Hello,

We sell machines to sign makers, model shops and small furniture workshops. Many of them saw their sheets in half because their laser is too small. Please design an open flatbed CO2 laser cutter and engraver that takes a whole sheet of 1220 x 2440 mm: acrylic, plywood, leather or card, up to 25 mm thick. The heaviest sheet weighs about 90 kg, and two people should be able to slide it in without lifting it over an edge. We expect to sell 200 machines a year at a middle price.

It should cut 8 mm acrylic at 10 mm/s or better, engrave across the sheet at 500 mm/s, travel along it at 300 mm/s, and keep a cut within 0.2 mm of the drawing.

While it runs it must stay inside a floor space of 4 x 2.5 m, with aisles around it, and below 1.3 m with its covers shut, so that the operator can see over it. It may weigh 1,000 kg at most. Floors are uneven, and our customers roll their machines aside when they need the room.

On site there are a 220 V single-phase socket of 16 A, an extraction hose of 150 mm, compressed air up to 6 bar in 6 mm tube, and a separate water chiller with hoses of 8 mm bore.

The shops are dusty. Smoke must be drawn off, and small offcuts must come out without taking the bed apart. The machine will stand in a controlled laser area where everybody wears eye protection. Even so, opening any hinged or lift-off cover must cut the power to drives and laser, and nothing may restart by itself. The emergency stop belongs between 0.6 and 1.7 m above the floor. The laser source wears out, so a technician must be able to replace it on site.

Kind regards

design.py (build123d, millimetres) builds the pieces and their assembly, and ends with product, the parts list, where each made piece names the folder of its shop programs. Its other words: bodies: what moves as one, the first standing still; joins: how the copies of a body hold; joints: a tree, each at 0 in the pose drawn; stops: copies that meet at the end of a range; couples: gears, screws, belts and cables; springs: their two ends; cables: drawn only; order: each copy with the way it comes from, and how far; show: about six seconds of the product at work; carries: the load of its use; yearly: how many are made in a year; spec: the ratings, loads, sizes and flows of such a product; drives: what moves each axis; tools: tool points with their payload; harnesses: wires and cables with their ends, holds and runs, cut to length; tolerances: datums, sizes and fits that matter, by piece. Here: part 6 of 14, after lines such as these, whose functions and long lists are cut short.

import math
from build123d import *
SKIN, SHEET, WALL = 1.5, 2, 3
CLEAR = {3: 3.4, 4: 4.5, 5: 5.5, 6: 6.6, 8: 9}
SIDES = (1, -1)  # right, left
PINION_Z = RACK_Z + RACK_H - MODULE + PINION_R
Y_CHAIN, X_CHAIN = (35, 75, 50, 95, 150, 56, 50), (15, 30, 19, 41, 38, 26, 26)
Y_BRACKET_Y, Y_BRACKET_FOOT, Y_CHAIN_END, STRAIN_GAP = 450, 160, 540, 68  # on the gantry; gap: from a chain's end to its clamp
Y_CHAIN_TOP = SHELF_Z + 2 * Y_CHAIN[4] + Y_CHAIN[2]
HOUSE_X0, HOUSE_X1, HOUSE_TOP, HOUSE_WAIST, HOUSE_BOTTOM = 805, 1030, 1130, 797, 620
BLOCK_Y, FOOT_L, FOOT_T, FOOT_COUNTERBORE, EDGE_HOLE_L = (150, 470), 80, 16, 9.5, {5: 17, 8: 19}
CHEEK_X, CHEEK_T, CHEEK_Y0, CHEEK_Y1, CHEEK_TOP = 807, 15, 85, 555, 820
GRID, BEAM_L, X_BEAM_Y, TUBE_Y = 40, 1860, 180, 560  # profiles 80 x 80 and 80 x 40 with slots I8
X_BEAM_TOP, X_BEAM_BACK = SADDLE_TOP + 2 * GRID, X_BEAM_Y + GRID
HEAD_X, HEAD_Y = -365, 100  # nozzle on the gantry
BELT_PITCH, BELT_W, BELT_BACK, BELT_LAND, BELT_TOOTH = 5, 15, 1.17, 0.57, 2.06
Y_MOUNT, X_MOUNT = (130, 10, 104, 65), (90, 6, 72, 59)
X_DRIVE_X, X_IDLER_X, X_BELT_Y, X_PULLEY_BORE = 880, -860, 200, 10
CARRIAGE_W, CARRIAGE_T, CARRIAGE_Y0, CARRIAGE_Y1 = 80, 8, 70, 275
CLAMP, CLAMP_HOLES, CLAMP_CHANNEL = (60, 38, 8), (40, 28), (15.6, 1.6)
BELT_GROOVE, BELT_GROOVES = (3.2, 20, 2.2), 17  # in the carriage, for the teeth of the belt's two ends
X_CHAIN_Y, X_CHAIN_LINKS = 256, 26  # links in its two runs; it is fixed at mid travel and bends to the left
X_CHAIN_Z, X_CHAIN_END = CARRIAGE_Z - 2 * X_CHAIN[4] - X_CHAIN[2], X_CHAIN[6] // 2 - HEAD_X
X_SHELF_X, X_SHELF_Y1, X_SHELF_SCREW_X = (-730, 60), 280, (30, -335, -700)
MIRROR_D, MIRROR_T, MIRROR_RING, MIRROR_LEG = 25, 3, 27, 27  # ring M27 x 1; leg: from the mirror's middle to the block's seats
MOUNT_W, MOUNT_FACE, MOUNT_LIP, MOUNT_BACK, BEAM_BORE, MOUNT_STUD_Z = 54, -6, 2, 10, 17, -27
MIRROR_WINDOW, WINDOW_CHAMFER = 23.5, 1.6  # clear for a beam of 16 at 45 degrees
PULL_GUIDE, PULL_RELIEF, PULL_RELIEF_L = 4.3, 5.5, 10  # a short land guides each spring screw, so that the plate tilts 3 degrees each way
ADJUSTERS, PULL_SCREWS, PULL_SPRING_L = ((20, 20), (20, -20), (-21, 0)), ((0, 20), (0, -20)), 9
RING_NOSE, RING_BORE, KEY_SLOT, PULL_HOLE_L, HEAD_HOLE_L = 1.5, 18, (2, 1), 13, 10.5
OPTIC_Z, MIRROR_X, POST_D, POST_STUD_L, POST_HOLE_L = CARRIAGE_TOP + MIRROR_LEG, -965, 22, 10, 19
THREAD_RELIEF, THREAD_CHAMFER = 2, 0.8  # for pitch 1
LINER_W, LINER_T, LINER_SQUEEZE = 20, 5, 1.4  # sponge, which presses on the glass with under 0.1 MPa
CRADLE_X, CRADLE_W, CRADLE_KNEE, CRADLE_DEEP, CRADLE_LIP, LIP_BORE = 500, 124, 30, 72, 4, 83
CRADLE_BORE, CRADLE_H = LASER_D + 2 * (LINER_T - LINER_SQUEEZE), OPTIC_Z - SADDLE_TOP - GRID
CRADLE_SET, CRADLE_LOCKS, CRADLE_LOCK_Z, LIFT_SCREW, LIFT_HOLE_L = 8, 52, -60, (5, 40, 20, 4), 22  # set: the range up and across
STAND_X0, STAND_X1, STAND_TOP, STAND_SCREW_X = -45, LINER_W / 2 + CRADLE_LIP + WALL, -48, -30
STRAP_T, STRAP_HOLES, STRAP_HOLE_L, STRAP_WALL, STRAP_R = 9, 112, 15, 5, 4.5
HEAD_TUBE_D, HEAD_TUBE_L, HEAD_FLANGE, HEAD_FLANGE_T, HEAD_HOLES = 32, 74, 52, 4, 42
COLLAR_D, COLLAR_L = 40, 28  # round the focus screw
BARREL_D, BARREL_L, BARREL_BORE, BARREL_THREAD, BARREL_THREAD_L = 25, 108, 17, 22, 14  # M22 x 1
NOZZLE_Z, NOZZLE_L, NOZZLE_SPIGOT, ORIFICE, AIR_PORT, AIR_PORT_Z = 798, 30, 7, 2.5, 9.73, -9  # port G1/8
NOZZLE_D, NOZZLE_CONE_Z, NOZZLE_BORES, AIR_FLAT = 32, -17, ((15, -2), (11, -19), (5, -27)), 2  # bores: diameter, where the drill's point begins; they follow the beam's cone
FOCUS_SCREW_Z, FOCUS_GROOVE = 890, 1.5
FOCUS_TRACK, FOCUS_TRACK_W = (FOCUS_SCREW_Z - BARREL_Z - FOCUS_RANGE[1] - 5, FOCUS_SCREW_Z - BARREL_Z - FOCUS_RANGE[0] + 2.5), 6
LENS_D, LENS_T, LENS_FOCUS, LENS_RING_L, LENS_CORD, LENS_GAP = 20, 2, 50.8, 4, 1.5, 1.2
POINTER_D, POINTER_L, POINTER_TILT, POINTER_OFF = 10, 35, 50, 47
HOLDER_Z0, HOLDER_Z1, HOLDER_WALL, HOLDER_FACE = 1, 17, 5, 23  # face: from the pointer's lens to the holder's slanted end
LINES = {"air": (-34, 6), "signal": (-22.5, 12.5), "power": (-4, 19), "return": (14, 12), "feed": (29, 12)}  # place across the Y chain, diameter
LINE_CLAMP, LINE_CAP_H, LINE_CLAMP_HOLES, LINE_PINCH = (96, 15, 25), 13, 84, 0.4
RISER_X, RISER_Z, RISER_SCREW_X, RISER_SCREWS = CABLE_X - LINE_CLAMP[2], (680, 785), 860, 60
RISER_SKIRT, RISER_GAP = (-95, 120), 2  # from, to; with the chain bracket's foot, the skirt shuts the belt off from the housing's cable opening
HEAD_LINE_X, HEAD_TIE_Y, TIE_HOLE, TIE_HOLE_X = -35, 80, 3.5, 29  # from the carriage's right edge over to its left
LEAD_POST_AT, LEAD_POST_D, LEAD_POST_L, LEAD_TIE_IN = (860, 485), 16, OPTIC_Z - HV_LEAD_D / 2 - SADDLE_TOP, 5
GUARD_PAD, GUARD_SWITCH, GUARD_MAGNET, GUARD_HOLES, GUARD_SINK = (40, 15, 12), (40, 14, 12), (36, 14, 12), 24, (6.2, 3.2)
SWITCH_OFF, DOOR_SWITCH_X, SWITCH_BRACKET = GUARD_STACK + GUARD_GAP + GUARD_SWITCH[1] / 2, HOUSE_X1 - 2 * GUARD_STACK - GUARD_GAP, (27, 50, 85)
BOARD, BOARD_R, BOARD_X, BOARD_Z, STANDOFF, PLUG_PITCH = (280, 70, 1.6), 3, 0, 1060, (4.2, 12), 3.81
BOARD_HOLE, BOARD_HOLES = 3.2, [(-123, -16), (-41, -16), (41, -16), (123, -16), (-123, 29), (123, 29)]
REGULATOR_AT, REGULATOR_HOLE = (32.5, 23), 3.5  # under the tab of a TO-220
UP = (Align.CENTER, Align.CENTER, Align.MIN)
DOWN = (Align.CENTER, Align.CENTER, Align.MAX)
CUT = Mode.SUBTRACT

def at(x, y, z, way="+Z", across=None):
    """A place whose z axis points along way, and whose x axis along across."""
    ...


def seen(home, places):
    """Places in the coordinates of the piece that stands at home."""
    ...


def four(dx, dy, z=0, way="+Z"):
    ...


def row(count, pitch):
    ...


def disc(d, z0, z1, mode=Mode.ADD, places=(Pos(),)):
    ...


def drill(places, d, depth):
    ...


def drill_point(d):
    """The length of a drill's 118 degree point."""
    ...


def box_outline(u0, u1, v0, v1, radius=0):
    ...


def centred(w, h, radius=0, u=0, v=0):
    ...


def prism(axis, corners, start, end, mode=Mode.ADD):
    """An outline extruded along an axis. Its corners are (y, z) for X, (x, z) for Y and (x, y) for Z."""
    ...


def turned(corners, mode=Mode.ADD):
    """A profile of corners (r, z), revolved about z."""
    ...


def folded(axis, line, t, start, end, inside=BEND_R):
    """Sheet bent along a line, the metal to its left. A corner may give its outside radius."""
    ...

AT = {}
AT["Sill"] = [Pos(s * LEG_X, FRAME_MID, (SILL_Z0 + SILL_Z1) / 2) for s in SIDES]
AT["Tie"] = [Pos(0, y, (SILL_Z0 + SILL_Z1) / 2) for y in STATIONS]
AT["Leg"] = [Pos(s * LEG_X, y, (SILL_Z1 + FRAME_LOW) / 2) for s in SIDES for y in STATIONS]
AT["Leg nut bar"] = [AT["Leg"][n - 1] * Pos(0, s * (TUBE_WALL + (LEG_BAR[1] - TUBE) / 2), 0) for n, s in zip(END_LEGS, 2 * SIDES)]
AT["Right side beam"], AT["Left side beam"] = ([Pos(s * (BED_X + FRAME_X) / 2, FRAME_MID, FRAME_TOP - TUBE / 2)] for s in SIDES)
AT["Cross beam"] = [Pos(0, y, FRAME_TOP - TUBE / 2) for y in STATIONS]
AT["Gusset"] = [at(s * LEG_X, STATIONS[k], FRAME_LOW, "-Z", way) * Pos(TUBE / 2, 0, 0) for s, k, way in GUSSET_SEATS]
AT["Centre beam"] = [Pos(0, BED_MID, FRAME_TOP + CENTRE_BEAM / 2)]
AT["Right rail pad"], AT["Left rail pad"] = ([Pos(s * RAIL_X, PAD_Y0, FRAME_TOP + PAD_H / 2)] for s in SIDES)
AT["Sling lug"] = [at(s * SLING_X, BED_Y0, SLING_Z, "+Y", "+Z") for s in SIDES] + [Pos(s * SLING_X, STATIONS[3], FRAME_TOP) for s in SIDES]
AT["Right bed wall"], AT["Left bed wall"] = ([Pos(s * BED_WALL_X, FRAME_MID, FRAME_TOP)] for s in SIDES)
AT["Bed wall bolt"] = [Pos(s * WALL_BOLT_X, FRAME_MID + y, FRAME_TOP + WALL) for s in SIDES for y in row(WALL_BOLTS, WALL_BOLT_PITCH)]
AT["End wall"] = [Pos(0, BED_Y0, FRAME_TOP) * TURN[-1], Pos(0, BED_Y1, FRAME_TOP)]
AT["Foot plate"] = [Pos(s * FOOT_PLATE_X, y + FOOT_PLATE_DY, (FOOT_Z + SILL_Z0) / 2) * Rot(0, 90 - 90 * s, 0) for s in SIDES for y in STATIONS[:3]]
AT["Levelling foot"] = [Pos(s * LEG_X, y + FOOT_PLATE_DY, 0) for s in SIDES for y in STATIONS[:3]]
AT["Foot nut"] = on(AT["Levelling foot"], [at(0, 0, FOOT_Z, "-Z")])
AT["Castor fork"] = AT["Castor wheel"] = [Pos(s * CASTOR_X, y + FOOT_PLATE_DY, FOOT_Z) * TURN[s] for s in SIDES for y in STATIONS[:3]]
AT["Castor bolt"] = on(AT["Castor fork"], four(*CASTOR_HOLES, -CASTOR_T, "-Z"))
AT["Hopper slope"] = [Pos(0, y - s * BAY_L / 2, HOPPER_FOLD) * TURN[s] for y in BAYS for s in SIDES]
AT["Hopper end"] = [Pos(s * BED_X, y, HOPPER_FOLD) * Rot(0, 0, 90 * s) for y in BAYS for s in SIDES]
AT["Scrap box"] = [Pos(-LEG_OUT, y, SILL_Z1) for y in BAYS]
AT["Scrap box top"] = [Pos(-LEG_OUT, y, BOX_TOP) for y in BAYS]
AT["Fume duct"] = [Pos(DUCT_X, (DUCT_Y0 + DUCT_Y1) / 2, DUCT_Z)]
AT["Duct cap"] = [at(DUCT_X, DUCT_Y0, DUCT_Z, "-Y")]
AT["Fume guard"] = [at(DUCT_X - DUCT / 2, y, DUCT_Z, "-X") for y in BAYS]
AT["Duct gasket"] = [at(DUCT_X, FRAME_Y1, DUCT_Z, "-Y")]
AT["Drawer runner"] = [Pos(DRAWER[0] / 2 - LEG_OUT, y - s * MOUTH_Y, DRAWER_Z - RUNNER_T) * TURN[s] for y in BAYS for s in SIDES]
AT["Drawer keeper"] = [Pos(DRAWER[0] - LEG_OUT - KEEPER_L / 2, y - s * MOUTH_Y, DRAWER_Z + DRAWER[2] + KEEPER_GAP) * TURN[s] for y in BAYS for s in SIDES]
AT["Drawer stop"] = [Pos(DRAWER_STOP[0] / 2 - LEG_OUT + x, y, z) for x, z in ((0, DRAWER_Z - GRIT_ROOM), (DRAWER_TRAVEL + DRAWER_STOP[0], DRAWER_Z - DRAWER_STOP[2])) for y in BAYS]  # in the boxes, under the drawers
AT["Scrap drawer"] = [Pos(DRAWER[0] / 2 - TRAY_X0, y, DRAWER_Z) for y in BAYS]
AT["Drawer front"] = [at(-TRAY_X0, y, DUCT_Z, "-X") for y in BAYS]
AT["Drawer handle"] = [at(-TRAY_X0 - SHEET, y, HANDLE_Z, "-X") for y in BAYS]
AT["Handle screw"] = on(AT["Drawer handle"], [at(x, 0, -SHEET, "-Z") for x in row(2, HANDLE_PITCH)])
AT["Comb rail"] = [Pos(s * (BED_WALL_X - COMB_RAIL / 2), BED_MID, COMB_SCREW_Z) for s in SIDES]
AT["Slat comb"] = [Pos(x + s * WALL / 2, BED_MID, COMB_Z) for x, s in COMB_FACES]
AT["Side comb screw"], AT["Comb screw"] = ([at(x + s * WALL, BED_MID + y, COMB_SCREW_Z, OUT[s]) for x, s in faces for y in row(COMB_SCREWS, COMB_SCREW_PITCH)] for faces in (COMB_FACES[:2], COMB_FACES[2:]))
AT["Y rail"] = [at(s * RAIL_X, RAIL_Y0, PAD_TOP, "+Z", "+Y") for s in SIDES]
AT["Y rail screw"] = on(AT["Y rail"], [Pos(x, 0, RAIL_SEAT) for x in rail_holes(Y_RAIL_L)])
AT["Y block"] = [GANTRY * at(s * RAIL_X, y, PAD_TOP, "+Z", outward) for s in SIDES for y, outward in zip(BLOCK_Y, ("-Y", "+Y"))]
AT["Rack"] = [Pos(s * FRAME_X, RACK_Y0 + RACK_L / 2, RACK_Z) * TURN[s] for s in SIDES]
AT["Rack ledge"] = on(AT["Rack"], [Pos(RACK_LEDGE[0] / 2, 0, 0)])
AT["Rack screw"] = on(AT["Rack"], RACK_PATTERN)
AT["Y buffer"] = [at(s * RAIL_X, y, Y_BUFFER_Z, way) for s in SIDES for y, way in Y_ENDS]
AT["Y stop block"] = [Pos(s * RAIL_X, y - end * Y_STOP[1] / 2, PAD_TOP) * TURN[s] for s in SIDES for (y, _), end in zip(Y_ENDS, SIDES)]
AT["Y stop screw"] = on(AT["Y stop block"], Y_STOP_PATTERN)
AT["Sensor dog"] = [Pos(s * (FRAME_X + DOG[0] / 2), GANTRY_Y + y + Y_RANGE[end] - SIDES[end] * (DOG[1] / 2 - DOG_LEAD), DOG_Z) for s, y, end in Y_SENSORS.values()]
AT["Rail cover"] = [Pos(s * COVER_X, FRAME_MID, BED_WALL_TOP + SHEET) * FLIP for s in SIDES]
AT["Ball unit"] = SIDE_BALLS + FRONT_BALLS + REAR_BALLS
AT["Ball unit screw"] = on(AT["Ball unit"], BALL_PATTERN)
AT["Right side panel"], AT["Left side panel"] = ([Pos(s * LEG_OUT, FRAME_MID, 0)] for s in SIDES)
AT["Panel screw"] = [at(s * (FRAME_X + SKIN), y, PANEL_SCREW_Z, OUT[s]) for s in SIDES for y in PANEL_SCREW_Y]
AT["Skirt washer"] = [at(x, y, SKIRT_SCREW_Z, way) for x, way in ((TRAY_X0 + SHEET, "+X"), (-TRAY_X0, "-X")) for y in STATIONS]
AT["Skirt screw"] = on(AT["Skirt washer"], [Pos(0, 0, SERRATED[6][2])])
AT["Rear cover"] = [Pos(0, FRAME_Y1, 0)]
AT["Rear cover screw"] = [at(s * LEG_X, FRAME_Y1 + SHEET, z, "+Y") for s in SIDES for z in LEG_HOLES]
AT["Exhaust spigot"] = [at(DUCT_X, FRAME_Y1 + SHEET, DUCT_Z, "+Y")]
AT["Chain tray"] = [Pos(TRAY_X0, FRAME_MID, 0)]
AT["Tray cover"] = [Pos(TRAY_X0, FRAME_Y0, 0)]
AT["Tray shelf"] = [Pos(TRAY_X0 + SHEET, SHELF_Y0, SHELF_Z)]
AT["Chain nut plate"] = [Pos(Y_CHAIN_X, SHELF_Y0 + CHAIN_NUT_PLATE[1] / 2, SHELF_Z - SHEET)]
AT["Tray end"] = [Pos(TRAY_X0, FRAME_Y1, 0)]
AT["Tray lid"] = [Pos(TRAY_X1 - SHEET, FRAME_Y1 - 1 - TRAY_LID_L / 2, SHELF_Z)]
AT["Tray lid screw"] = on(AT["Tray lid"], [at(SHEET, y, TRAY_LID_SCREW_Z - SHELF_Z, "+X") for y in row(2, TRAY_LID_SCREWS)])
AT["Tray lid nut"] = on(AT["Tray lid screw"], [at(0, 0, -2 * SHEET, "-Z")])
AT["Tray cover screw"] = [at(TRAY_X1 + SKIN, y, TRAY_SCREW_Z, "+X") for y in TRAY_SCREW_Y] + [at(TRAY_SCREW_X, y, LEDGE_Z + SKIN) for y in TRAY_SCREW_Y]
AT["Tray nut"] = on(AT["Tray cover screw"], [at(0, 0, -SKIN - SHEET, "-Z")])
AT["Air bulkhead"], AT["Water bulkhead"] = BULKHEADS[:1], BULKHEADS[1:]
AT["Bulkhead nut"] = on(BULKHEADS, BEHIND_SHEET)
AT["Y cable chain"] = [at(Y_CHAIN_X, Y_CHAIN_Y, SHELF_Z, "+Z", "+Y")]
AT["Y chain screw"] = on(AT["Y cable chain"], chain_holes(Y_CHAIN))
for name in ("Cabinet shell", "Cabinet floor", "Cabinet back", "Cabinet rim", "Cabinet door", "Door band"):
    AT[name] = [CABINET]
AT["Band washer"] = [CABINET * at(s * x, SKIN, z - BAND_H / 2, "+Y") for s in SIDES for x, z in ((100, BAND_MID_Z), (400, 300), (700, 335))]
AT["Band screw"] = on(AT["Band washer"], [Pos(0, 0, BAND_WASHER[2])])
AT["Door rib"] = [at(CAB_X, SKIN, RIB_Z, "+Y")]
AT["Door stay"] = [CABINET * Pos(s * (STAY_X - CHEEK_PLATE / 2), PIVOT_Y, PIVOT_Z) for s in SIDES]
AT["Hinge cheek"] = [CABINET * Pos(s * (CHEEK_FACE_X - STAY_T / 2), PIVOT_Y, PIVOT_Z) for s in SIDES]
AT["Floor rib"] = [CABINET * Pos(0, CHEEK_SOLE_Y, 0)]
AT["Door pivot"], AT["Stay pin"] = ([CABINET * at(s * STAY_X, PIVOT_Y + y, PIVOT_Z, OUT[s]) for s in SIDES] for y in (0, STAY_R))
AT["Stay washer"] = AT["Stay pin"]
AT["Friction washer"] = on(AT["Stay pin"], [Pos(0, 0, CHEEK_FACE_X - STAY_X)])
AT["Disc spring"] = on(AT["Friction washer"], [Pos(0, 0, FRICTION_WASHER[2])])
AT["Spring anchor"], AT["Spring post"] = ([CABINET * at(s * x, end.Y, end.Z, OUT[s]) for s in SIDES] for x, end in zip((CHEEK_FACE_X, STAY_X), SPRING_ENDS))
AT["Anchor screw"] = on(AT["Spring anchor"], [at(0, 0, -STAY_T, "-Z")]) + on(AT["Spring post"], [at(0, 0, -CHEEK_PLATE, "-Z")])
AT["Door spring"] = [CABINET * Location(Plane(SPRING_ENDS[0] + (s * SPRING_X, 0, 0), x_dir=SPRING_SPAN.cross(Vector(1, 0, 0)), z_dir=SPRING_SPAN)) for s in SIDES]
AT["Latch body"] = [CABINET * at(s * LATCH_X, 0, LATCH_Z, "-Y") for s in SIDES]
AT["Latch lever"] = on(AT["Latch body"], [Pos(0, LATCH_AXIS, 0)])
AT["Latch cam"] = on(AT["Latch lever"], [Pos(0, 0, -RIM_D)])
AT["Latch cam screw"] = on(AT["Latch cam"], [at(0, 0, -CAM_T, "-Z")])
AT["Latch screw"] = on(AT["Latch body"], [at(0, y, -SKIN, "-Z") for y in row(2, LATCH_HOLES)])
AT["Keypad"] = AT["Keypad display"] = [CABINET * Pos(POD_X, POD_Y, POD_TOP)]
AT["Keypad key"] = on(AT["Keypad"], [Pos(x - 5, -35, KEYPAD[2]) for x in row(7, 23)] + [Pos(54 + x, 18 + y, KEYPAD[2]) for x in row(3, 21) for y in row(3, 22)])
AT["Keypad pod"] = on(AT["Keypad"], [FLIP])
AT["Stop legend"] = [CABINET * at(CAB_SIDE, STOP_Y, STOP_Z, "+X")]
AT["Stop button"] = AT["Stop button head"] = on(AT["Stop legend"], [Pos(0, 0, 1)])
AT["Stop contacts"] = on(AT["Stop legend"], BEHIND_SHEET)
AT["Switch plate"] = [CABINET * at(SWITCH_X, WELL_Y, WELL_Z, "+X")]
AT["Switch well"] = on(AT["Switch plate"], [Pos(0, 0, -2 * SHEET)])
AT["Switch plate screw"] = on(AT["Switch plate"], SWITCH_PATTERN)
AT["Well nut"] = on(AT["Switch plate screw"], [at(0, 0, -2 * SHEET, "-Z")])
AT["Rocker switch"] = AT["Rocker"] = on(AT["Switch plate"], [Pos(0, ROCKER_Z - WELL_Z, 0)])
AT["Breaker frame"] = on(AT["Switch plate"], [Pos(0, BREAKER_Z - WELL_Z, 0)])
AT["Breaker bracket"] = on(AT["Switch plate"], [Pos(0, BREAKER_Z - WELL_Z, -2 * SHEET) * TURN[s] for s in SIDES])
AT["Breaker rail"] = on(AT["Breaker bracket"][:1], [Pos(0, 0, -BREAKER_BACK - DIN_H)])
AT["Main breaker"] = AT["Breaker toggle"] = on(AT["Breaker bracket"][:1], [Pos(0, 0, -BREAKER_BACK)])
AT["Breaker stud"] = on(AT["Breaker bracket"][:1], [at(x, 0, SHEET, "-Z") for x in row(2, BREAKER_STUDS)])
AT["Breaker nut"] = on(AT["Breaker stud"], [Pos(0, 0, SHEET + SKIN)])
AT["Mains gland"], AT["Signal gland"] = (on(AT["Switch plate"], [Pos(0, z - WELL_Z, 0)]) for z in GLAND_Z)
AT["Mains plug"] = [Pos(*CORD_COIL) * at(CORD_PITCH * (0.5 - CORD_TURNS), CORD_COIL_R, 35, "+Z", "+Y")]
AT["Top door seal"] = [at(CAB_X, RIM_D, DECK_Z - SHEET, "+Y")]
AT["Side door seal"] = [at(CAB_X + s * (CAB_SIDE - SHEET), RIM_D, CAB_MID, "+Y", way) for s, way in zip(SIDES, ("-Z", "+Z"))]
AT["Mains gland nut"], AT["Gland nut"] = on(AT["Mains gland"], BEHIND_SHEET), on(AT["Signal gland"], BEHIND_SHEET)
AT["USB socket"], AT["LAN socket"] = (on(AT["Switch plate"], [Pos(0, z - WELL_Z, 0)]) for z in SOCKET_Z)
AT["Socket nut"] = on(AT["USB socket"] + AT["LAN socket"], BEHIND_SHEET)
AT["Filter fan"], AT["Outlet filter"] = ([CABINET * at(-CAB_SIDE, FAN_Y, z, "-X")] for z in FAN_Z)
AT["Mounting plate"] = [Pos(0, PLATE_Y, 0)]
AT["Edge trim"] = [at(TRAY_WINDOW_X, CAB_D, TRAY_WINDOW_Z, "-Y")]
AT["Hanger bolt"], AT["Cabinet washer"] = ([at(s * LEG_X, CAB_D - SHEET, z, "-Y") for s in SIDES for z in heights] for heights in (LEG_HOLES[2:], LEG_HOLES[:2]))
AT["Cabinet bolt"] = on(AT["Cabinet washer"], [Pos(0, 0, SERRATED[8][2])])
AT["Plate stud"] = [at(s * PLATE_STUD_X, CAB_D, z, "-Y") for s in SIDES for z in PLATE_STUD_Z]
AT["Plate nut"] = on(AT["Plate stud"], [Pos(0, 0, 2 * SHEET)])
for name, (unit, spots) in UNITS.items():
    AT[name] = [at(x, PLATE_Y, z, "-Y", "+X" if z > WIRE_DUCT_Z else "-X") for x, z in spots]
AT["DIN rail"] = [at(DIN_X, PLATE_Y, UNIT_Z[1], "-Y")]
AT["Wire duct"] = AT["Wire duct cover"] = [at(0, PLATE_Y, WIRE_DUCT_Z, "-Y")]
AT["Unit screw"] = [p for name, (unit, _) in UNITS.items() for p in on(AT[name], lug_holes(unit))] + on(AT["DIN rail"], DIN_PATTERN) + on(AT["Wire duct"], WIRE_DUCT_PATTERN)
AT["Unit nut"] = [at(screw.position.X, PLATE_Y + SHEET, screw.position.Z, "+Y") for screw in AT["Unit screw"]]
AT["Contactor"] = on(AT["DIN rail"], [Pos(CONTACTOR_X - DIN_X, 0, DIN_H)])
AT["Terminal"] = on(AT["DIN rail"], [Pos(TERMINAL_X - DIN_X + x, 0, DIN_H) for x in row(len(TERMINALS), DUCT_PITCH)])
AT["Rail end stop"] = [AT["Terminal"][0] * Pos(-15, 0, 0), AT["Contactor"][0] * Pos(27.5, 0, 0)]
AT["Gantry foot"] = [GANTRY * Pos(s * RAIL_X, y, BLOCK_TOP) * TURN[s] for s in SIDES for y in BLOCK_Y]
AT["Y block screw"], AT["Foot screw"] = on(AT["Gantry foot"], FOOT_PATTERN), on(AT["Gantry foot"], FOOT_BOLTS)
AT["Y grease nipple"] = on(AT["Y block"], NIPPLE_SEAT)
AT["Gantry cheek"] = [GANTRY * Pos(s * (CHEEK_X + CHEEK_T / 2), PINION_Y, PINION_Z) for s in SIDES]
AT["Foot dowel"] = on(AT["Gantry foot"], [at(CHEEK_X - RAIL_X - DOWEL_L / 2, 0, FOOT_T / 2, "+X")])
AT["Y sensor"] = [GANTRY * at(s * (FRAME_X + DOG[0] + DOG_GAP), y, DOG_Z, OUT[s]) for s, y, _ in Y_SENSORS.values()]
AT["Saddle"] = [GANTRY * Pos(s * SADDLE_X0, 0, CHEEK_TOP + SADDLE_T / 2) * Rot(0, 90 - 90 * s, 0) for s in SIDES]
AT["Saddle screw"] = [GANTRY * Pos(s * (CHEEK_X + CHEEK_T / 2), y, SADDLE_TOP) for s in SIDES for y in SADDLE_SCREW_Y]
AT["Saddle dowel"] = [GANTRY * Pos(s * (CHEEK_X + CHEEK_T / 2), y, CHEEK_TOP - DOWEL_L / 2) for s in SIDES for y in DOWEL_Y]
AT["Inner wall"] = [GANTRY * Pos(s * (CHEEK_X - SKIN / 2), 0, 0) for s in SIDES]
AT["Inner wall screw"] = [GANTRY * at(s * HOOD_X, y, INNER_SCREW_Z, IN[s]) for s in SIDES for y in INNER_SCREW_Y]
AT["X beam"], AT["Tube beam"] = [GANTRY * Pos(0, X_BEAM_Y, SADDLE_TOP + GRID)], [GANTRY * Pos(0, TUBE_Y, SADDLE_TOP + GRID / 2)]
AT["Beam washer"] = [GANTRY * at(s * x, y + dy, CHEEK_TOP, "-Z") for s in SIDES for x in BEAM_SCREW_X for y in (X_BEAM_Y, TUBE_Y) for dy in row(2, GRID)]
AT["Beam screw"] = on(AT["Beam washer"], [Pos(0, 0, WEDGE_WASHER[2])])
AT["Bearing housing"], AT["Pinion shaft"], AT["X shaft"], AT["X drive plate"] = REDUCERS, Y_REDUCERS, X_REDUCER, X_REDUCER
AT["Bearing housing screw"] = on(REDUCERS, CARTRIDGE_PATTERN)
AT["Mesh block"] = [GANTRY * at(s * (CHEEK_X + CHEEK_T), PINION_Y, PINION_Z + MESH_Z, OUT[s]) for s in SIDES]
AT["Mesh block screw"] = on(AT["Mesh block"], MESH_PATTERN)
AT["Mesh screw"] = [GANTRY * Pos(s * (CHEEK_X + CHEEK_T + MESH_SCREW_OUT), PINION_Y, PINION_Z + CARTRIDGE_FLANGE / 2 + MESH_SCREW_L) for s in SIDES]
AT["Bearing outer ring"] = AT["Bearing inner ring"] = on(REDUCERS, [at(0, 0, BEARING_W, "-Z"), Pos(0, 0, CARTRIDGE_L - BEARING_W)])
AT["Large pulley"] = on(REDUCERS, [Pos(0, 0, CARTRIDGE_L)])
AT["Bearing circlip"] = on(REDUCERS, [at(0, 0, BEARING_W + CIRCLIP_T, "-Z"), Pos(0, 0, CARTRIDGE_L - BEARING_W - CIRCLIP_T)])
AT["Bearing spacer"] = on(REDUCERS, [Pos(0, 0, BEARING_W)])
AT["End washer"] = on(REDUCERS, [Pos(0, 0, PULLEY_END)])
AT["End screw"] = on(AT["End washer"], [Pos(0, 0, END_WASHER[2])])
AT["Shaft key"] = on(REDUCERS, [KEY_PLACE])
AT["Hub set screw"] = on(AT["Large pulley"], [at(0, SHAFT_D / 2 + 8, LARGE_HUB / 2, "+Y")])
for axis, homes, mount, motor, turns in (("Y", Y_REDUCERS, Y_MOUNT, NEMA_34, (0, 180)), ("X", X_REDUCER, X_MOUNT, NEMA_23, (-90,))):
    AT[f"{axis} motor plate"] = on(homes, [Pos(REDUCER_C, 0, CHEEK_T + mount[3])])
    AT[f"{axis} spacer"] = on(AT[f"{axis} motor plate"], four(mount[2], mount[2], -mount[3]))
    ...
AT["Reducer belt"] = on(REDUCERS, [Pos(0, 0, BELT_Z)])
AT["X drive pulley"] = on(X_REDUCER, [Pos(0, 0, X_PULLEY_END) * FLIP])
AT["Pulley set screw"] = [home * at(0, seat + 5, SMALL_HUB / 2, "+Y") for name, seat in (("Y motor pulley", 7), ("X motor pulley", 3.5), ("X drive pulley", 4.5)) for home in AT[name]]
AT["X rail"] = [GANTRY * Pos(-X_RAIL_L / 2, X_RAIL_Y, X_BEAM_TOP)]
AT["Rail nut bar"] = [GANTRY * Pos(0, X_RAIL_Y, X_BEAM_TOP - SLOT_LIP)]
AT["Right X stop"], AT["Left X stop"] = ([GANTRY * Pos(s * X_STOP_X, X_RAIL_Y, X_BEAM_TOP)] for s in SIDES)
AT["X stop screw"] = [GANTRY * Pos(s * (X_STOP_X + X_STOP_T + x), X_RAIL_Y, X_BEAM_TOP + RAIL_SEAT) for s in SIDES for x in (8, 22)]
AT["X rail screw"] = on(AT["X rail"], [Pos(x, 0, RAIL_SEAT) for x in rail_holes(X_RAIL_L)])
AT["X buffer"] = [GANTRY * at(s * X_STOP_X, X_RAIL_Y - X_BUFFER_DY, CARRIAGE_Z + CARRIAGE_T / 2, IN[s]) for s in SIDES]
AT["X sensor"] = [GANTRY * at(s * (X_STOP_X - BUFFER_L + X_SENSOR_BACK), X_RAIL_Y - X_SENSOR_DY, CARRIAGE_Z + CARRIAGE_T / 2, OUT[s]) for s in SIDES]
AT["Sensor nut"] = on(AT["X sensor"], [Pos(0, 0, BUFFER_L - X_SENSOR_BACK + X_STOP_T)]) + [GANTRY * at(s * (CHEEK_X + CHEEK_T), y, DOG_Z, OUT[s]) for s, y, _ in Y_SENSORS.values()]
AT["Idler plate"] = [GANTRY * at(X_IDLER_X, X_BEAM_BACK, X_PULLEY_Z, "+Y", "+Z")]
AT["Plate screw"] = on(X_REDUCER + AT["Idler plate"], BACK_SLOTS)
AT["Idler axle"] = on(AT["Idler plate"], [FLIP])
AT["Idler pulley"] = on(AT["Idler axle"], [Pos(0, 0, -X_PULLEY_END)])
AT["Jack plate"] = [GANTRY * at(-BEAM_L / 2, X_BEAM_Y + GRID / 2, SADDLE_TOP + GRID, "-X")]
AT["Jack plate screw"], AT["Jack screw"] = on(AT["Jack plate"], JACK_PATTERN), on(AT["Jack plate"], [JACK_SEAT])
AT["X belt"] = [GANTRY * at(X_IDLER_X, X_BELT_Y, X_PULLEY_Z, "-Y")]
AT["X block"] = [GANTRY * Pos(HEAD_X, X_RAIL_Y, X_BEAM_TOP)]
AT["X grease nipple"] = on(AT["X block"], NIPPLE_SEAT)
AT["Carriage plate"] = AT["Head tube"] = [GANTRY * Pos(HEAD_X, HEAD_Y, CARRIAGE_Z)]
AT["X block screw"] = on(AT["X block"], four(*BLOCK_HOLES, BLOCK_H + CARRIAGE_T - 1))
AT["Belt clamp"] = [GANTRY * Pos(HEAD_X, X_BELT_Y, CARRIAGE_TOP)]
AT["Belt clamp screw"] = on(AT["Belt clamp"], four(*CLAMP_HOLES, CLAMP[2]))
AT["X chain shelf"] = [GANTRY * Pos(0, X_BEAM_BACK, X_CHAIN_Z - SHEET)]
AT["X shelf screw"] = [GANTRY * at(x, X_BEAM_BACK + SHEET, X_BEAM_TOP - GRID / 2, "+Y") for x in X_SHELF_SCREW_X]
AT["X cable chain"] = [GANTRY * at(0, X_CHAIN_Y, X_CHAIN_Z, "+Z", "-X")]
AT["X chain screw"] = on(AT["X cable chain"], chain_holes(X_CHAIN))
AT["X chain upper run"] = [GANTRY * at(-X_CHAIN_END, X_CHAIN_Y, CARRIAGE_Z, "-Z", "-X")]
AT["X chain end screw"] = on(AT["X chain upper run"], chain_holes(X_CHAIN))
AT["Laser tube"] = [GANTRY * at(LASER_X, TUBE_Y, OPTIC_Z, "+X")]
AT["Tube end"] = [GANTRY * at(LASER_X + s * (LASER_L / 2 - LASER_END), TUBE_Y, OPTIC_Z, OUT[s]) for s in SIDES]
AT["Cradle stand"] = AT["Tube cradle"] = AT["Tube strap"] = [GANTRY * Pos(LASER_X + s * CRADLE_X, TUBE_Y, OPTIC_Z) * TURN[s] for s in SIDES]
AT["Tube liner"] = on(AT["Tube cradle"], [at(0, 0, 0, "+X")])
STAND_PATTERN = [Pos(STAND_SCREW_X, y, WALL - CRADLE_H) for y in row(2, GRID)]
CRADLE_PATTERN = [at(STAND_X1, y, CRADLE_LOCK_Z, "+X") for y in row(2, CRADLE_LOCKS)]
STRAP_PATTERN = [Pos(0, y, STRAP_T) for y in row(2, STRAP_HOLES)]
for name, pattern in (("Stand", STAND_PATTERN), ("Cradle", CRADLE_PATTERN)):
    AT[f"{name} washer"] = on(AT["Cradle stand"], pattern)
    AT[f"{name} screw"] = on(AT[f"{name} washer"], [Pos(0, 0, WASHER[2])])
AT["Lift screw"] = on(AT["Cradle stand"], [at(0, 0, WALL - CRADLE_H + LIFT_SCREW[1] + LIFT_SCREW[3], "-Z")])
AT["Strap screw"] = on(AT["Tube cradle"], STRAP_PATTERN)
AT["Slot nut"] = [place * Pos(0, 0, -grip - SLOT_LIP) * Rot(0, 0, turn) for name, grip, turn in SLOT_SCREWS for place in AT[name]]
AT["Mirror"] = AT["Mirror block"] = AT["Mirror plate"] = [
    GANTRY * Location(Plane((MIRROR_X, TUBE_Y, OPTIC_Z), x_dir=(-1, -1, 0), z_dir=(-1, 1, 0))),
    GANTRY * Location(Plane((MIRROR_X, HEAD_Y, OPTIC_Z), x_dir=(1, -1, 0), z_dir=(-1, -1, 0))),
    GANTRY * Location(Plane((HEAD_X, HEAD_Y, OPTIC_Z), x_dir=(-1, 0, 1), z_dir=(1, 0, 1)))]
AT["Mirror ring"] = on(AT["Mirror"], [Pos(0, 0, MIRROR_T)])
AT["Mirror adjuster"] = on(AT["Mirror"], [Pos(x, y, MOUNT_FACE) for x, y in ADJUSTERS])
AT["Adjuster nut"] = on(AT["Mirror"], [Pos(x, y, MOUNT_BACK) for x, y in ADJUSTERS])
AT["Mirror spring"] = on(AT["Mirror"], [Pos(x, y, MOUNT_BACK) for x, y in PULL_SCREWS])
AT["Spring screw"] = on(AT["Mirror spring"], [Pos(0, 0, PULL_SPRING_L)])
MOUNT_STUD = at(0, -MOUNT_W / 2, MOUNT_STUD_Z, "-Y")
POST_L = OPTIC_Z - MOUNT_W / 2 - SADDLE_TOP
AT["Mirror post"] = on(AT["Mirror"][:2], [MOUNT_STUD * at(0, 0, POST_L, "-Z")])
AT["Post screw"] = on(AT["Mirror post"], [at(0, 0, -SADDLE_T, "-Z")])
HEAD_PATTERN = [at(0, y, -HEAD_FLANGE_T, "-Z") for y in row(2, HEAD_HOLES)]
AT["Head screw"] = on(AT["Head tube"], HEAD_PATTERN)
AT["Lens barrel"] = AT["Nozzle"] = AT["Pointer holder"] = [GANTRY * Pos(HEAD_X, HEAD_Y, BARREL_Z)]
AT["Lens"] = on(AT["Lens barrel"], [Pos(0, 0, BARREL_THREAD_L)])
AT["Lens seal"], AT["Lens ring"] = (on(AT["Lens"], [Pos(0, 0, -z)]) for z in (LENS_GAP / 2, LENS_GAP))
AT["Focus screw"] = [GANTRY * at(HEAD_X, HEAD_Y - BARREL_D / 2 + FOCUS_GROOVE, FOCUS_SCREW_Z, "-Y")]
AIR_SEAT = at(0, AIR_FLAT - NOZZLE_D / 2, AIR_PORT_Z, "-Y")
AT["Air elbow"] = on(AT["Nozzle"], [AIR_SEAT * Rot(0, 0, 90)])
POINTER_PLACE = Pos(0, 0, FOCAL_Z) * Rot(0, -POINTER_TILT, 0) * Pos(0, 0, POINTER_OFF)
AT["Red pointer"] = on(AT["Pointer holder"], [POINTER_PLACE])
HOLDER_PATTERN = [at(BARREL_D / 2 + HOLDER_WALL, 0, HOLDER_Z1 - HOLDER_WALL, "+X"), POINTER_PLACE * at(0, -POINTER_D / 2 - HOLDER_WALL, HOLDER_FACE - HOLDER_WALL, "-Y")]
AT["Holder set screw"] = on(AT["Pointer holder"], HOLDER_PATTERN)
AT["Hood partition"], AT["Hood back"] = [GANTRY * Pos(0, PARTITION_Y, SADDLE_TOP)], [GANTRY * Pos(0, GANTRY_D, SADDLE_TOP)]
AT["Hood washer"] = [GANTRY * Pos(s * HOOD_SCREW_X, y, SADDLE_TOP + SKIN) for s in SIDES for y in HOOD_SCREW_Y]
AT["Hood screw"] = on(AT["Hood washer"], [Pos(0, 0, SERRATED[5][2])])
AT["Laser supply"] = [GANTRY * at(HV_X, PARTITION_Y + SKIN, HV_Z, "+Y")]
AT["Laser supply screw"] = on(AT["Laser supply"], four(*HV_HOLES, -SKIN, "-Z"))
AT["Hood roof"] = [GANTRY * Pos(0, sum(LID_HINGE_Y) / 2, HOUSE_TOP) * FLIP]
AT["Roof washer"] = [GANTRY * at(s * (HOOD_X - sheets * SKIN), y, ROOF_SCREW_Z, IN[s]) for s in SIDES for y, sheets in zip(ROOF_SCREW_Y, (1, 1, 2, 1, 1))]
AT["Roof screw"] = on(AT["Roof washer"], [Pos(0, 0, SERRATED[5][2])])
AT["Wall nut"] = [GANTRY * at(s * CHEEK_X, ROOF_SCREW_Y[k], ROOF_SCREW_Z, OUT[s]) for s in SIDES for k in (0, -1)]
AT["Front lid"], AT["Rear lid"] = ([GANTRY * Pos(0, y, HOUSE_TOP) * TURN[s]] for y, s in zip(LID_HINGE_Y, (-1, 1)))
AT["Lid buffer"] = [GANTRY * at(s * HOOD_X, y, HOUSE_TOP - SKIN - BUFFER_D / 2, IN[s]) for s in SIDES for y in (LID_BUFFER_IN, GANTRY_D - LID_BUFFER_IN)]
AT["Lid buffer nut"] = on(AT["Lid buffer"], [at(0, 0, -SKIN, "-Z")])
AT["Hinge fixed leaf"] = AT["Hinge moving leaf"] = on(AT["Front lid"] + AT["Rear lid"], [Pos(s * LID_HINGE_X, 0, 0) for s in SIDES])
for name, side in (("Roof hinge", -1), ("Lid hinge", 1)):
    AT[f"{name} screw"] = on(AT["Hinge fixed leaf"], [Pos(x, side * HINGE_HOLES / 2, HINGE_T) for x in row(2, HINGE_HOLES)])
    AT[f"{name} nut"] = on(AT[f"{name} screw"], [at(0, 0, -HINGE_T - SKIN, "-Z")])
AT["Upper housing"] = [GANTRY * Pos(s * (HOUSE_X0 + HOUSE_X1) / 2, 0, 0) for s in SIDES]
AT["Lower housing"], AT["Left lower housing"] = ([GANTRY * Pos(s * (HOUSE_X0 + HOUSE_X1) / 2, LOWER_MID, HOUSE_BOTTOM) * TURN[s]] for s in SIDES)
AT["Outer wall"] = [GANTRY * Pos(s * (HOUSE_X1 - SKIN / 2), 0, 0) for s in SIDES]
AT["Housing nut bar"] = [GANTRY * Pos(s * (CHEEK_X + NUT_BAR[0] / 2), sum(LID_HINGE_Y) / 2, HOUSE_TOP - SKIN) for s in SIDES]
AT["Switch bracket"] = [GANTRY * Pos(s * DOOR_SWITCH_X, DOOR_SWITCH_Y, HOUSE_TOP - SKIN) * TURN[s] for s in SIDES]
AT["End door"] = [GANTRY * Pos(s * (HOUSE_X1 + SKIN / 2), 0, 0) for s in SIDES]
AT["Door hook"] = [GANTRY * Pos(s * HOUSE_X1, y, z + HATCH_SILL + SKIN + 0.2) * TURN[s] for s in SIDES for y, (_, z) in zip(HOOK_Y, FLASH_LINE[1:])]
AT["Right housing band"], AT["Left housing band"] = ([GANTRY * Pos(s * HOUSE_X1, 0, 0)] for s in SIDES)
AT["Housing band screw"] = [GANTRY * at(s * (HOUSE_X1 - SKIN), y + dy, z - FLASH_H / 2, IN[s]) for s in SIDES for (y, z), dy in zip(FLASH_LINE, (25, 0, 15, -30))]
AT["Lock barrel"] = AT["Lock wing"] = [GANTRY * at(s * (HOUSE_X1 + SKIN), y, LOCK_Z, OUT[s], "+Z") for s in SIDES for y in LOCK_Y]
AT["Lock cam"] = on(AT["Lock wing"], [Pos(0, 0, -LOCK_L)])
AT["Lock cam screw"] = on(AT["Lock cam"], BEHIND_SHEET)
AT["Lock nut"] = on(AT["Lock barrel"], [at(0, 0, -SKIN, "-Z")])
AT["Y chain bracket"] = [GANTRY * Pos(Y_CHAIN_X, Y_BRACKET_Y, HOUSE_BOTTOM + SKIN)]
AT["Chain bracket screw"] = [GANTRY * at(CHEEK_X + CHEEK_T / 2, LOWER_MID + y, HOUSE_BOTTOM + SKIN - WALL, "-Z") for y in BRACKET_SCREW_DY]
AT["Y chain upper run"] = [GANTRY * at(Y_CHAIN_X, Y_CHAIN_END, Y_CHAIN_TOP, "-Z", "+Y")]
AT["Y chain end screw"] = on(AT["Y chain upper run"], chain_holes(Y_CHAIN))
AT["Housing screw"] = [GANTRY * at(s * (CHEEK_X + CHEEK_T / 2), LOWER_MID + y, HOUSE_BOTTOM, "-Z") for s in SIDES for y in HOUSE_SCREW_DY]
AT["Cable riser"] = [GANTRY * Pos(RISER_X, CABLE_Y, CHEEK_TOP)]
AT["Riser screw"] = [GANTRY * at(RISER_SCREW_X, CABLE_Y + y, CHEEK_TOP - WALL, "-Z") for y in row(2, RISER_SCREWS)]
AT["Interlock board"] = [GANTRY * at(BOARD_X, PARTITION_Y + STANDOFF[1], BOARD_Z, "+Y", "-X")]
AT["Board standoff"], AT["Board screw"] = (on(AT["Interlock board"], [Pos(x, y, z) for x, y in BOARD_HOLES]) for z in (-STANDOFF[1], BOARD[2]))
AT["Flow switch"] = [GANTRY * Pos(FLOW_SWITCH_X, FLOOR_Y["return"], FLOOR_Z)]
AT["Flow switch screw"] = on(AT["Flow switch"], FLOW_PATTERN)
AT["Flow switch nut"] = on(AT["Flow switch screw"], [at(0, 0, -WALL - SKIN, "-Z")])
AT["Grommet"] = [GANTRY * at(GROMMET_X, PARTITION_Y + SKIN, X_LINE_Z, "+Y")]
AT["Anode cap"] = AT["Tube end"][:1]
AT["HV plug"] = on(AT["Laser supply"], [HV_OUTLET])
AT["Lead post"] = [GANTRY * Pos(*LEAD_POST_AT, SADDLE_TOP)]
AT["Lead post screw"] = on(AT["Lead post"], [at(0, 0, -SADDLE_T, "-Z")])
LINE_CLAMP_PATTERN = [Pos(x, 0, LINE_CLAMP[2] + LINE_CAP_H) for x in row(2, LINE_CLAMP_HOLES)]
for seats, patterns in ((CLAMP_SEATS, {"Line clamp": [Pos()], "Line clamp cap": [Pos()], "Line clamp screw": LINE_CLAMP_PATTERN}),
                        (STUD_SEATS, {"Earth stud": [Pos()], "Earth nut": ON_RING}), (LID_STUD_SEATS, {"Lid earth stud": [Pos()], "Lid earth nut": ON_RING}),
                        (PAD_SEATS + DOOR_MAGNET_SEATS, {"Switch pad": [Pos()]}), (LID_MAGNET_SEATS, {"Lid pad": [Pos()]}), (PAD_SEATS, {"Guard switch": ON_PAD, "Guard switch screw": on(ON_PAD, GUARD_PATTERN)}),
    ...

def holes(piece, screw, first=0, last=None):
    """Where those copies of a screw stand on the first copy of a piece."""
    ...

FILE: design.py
def make_x_chain_shelf():
    high = X_BEAM_TOP - 8 - X_CHAIN_Z + SHEET
    with BuildPart() as shelf:
        folded("X", [(0, high), (0, 0), (X_SHELF_Y1 - X_BEAM_BACK, 0)], SHEET, *X_SHELF_X)
        drill(holes("X chain shelf", "X shelf screw"), CLEAR[8], SHEET)
        drill(holes("X chain shelf", "X chain screw"), 4, 2 * SHEET)
    return shelf.part


def make_y_chain_bracket():
    low, reach = Y_CHAIN_TOP - HOUSE_BOTTOM - SKIN, Y_CHAIN_END - Y_BRACKET_Y
    with BuildPart() as bracket:
        folded("X", [(-Y_BRACKET_FOOT, -WALL), (0, -WALL), (0, low), (reach + 4, low)], WALL, -LINE_CLAMP[0] / 2, LINE_CLAMP[0] / 2)
        drill(holes("Y chain bracket", "Chain bracket screw"), CLEAR[5], WALL)
        drill(holes("Y chain bracket", "Y chain end screw"), 5, Y_CHAIN[2])
        drill(holes("Y chain bracket", "Line clamp screw", 2, 4), 5, LINE_CLAMP[2] + LINE_CAP_H + WALL)
    return bracket.part


def make_cable_riser():
    """It hangs under the right saddle and keeps lines and fingers off the pulleys."""
    (front, rear), bottom = RISER_SKIRT, HOUSE_BOTTOM + SKIN + RISER_GAP - CHEEK_TOP
    low, high = (PINION_Z - CHEEK_TOP + z for z in row(2, Y_MOUNT[0] + 2 * RISER_GAP))  # the skirt's rear wing passes under the motor plate
    with BuildPart() as riser:
        folded("Y", [(0, bottom), (0, 0), (RISER_SCREW_X - 12 - RISER_X, 0)], WALL, -LINE_CLAMP[0] / 2, LINE_CLAMP[0] / 2)
        prism("X", [(front, bottom, 3), (rear, bottom, 3), (rear, low, 3), (0, low), (0, high), (front, high, 3)], -WALL, 0)
        drill(holes("Cable riser", "Riser screw"), CLEAR[5], WALL)
        drill(holes("Cable riser", "Line clamp screw", 4), 5, LINE_CLAMP[2] + LINE_CAP_H + WALL)
    return riser.part


def line_clamp(z0, z1):
    long, thick, axis = LINE_CLAMP
    with BuildPart() as clamp:
        prism("Y", box_outline(-long / 2, long / 2, z0, z1), -thick / 2, thick / 2)
        for x, d in LINES.values():
            drill([at(x, thick / 2, axis, "+Y")], d - LINE_PINCH, thick)
        drill(LINE_CLAMP_PATTERN, CLEAR[5], axis + LINE_CAP_H)
    return clamp.part


def make_line_clamp():
    return line_clamp(0, LINE_CLAMP[2])


def make_line_clamp_cap():
    return line_clamp(LINE_CLAMP[2], LINE_CLAMP[2] + LINE_CAP_H)


def make_lead_post():
    """The anode lead is tied to its top, away from all metal."""
    with BuildPart() as post:
        disc(LEAD_POST_D, 0, LEAD_POST_L)
        disc(5, 0, EDGE_HOLE_L[5], CUT)
        drill([at(0, LEAD_POST_D / 2, LEAD_POST_L - LEAD_TIE_IN, "+Y")], TIE_HOLE, LEAD_POST_D)
    return post.part


def make_switch_pad():
    with BuildPart() as pad:
        Box(*GUARD_PAD, align=UP)
        drill([Pos(x, 0, GUARD_PAD[2]) for x in row(2, GUARD_HOLES)], 3, GUARD_PAD[2])
    return pad.part


def make_lid_pad():
    return make_switch_pad()


def make_switch_bracket():
    """It hangs from a housing's top, and holds the guard switch behind the end door's upper edge."""
    flange, wide, high = SWITCH_BRACKET
    with BuildPart() as bracket:
        folded("Y", [(0, -high), (0, -WALL), (flange, -WALL)], WALL, *row(2, wide))
    return bracket.part


def make_interlock_board():
    with BuildPart() as board:
        with BuildSketch():
            RectangleRounded(*BOARD[:2], BOARD_R)
            with Locations(*BOARD_HOLES):
                Circle(BOARD_HOLE / 2, mode=CUT)
            with Locations(REGULATOR_AT):
                Circle(REGULATOR_HOLE / 2, mode=CUT)
        extrude(amount=BOARD[2])
    return board.part


# ================================================================ Carriage, optics and tube mounts
def make_carriage_plate():
    with BuildPart() as plate:
        prism("Z", box_outline(-CARRIAGE_W / 2, CARRIAGE_W / 2, CARRIAGE_Y0 - HEAD_Y, CARRIAGE_Y1 - HEAD_Y, 5), 0, CARRIAGE_T)
        disc(BEAM_BORE, 0, CARRIAGE_T, CUT)
        drill(HEAD_PATTERN, CLEAR[4], HEAD_FLANGE_T + CARRIAGE_T)
        drill(holes("Carriage plate", "X block screw"), CLEAR[5], CARRIAGE_T)  # square block 20 table
        disc(10, 0, 1, CUT, holes("Carriage plate", "X block screw"))
        drill(holes("Carriage plate", "Belt clamp screw"), 4, CLAMP[2] + CARRIAGE_T)
        with BuildSketch(Plane.XY.offset(CARRIAGE_T)):  # timing belt 5M
            with Locations(*[(x, X_BELT_Y - HEAD_Y) for x in row(BELT_GROOVES, BELT_PITCH)]):
                SlotOverall(BELT_GROOVE[1], BELT_GROOVE[0], rotation=90)
        extrude(amount=-BELT_GROOVE[2], mode=CUT)
        drill(holes("Carriage plate", "X chain end screw"), 4, X_CHAIN[2])
        drill([Pos(s * TIE_HOLE_X, y - HEAD_Y, CARRIAGE_T) for s, y in ((-1, HEAD_TIE_Y), (1, X_CHAIN_Y - 8), (1, X_CHAIN_Y + 8))], TIE_HOLE, CARRIAGE_T)
    return plate.part


def make_belt_clamp():
    with BuildPart() as clamp:
        prism("Z", centred(*CLAMP[:2], 3), 0, CLAMP[2])
        Box(CLAMP[0], *CLAMP_CHANNEL, align=UP, mode=CUT)  # shallower than the belt's back, which it squeezes
        drill(four(*CLAMP_HOLES, CLAMP[2]), CLEAR[4], CLAMP[2])
    return clamp.part


def make_mirror_block():
    apex, half = -MIRROR_LEG * math.sqrt(2), MOUNT_W / 2
    with BuildPart() as block:
        prism("Y", [(0, apex), (half, apex + half), (half, MOUNT_FACE), (-half, MOUNT_FACE), (-half, apex + half)], -half, half)
        disc(BEAM_BORE, -2 * MIRROR_LEG, MOUNT_BACK, CUT, [Rot(0, 45 * s, 0) for s in SIDES])
        drill([Pos(x, y, MOUNT_FACE) for x, y in PULL_SCREWS], 4, PULL_HOLE_L)
        drill([MOUNT_STUD], 6, POST_STUD_L + 4)  # on a post
        drill(seen(AT["Mirror block"][2], AT["Head screw"]), 4, HEAD_FLANGE_T + CARRIAGE_T + HEAD_HOLE_L)  # on the carriage
    return block.part


def make_mirror_plate():
    with BuildPart() as plate:
        prism("Z", centred(MOUNT_W, MOUNT_W, 4), -MOUNT_LIP, MOUNT_BACK)
        turned([(0, -MOUNT_LIP), (MIRROR_WINDOW / 2 + WINDOW_CHAMFER, -MOUNT_LIP), (MIRROR_WINDOW / 2, WINDOW_CHAMFER - MOUNT_LIP), (MIRROR_WINDOW / 2, 0), (0, 0)], CUT)
        disc(MIRROR_D + 0.2, 0, MIRROR_T, CUT)
        disc(MIRROR_RING, MIRROR_T / 2, MOUNT_BACK, CUT)
        drill([Pos(x, y, MOUNT_BACK) for x, y in ADJUSTERS], 5, MOUNT_BACK + MOUNT_LIP)  # M5 x 0.5
        drill([Pos(x, y, MOUNT_BACK) for x, y in PULL_SCREWS], PULL_GUIDE, MOUNT_BACK + MOUNT_LIP)
        disc(PULL_RELIEF, 0, PULL_RELIEF_L, CUT, [Pos(x, y, -MOUNT_LIP) for x, y in PULL_SCREWS])
    return plate.part


def make_mirror_ring():
    r, bore, c, top = MIRROR_RING / 2, RING_BORE / 2, THREAD_CHAMFER, MOUNT_BACK - MIRROR_T
    with BuildPart() as ring:
        turned([(bore, 0), (r - 1, 0), (r - 1, RING_NOSE), (r, RING_NOSE + 1), (r, top - c), (r - c, top), (bore, top)])
        with Locations((0, 0, top)):
            Box(MIRROR_RING, *KEY_SLOT, align=DOWN, mode=CUT)
    return ring.part


def make_lens_ring():
    r, bore, c = BARREL_THREAD / 2, BARREL_BORE / 2, 0.6
    with BuildPart() as ring:
        turned([(bore, -LENS_RING_L), (r - c, -LENS_RING_L), (r, c - LENS_RING_L), (r, -c), (r - c, 0), (bore, 0)])
        with Locations((0, 0, -LENS_RING_L)):
            Box(BARREL_THREAD, *KEY_SLOT, align=UP, mode=CUT)
    return ring.part


def make_mirror_post():
    r, neck, tip = POST_D / 2, 3 - THREAD_CHAMFER, POST_L + POST_STUD_L
    with BuildPart() as post:
        turned([(0, 0), (r - 0.5, 0), (r, 0.5), (r, POST_L - 0.5), (r - 0.5, POST_L), (neck, POST_L), (neck, POST_L + THREAD_RELIEF), (3, POST_L + THREAD_RELIEF),
                (3, tip - THREAD_CHAMFER), (neck, tip), (0, tip)])  # stud M6
        disc(8, 0, POST_HOLE_L, CUT)
    return post.part


def make_head_tube():
    bore, neck, collar, flange, end = BARREL_D / 2, HEAD_TUBE_D / 2, COLLAR_D / 2, HEAD_FLANGE / 2, -HEAD_TUBE_L
    with BuildPart() as tube:
        turned([(bore, 0), (bore, end + 1), (bore + 0.5, end), (collar - 1, end), (collar, end + 1), (collar, end + COLLAR_L), (neck, end + COLLAR_L), (neck, -HEAD_FLANGE_T),
                (flange - 0.5, -HEAD_FLANGE_T), (flange, 0.5 - HEAD_FLANGE_T), (flange, -0.5), (flange - 0.5, 0)])
        drill(HEAD_PATTERN, CLEAR[4], HEAD_FLANGE_T)
        disc(5, 0, collar, CUT, holes("Head tube", "Focus screw"))
    return tube.part


def make_lens_barrel():
    r, seat = BARREL_D / 2 - 0.03, BARREL_THREAD_L + LENS_T
    with BuildPart() as barrel:
        turned([(BARREL_THREAD / 2, 0), (r, 0), (r, BARREL_L - 1), (r - 0.5, BARREL_L), (BARREL_BORE / 2, BARREL_L), (BARREL_BORE / 2, seat), (LENS_D / 2 + 0.1, seat),
                (LENS_D / 2 + 0.1, BARREL_THREAD_L + 0.5), (BARREL_THREAD / 2, BARREL_THREAD_L + 0.5)])
        prism("Y", box_outline(*row(2, FOCUS_TRACK_W), *FOCUS_TRACK, 2.5), -BARREL_D, FOCUS_GROOVE - BARREL_D / 2, CUT)  # the focus screw's track
    return barrel.part


def make_nozzle():
    r, spigot, neck = NOZZLE_D / 2, BARREL_THREAD / 2, BARREL_THREAD / 2 - THREAD_CHAMFER
    with BuildPart() as nozzle:
        turned([(0, -NOZZLE_L), (ORIFICE, -NOZZLE_L), (r, NOZZLE_CONE_Z), (r, 0), (neck, 0), (neck, THREAD_RELIEF), (spigot, THREAD_RELIEF), (spigot, NOZZLE_SPIGOT - THREAD_CHAMFER),
                (neck, NOZZLE_SPIGOT), (0, NOZZLE_SPIGOT)])
        for d, z in NOZZLE_BORES:
            turned([(0, z - drill_point(d)), (d / 2, z), (d / 2, NOZZLE_SPIGOT), (0, NOZZLE_SPIGOT)], CUT)
        drill([Pos()], ORIFICE, NOZZLE_L)
        with Locations(AIR_SEAT):
            Box(BARREL_D, 2 * NOZZLE_L, 3, align=UP, mode=CUT)
        drill([AIR_SEAT], AIR_PORT, r - AIR_FLAT)  # G1/8 port
    return nozzle.part


def make_pointer_holder():
    with BuildPart() as holder:
        with BuildSketch(Plane.XY.offset(HOLDER_Z0)) as plan:
            Circle(BARREL_D / 2 + HOLDER_WALL)
            Rectangle(60, POINTER_D + 2 * HOLDER_WALL, align=(Align.MAX, Align.CENTER))
            fillet(plan.vertices().filter_by_position(Axis.X, -BARREL_D, -1), 6)
            Circle(BARREL_D / 2, mode=CUT)
        extrude(amount=HOLDER_Z1 - HOLDER_Z0)
        split(bisect_by=Plane(POINTER_PLACE * Pos(0, 0, HOLDER_FACE)), keep=Keep.BOTTOM)
        disc(POINTER_D + 0.1, 0, POINTER_L, CUT, [POINTER_PLACE])
        drill(HOLDER_PATTERN, 4, HOLDER_WALL + 2)
    return holder.part


def make_cradle_stand():
    """Slots in its foot set the tube across the beam; slots in its upright lock the height that the lift screw gives."""
    with BuildPart() as stand:
        folded("Y", [(STAND_X0, -CRADLE_H), (STAND_X1, -CRADLE_H), (STAND_X1, STAND_TOP)], WALL, -GRID, GRID)
        for place in STAND_PATTERN + CRADLE_PATTERN:
            with BuildSketch(Plane(place)):
                SlotCenterToCenter(CRADLE_SET, CLEAR[8 if place in STAND_PATTERN else 6], rotation=90)
            extrude(amount=-WALL, mode=CUT)
    return stand.part


def make_tube_cradle():
    """The liner lies against its lip; the two lips face each other and hold the tube endwise."""
    half, back, axis = CRADLE_W / 2, LINER_W / 2 + CRADLE_LIP, [at(0, 0, 0, "+X")]
    with BuildPart() as cradle:
        prism("X", [(-GRID, -CRADLE_DEEP), (GRID, -CRADLE_DEEP), (half, -CRADLE_KNEE, 20), (half, 0), (-half, 0), (-half, -CRADLE_KNEE, 20)], -LINER_W / 2, back)
        disc(LIP_BORE, 0, back, CUT, axis)
        disc(CRADLE_BORE, *row(2, LINER_W), CUT, axis)
        drill(CRADLE_PATTERN, 6, STAND_X1 + LINER_W / 2)
        drill([at(0, 0, -CRADLE_DEEP, "-Z")], LIFT_SCREW[0], LIFT_HOLE_L)
        drill(STRAP_PATTERN, 5, STRAP_T + STRAP_HOLE_L)
    return cradle.part


def make_tube_strap():
    with BuildPart() as strap:
        with BuildSketch(Plane.YZ) as side:
            Circle(CRADLE_BORE / 2 + STRAP_WALL)
            Rectangle(CRADLE_W, 2 * STRAP_T)
            fillet([corner for corner in side.vertices() if abs(corner.X) < STRAP_HOLES / 2], STRAP_R)
            Circle(CRADLE_BORE / 2, mode=CUT)
            Rectangle(CRADLE_W, CRADLE_BORE, align=(Align.CENTER, Align.MAX), mode=CUT)  # its ears seat on the cradle, which limits the liner's squeeze
        extrude(amount=LINER_W / 2, both=True)
        drill(STRAP_PATTERN, CLEAR[5], STRAP_T)
    return strap.part
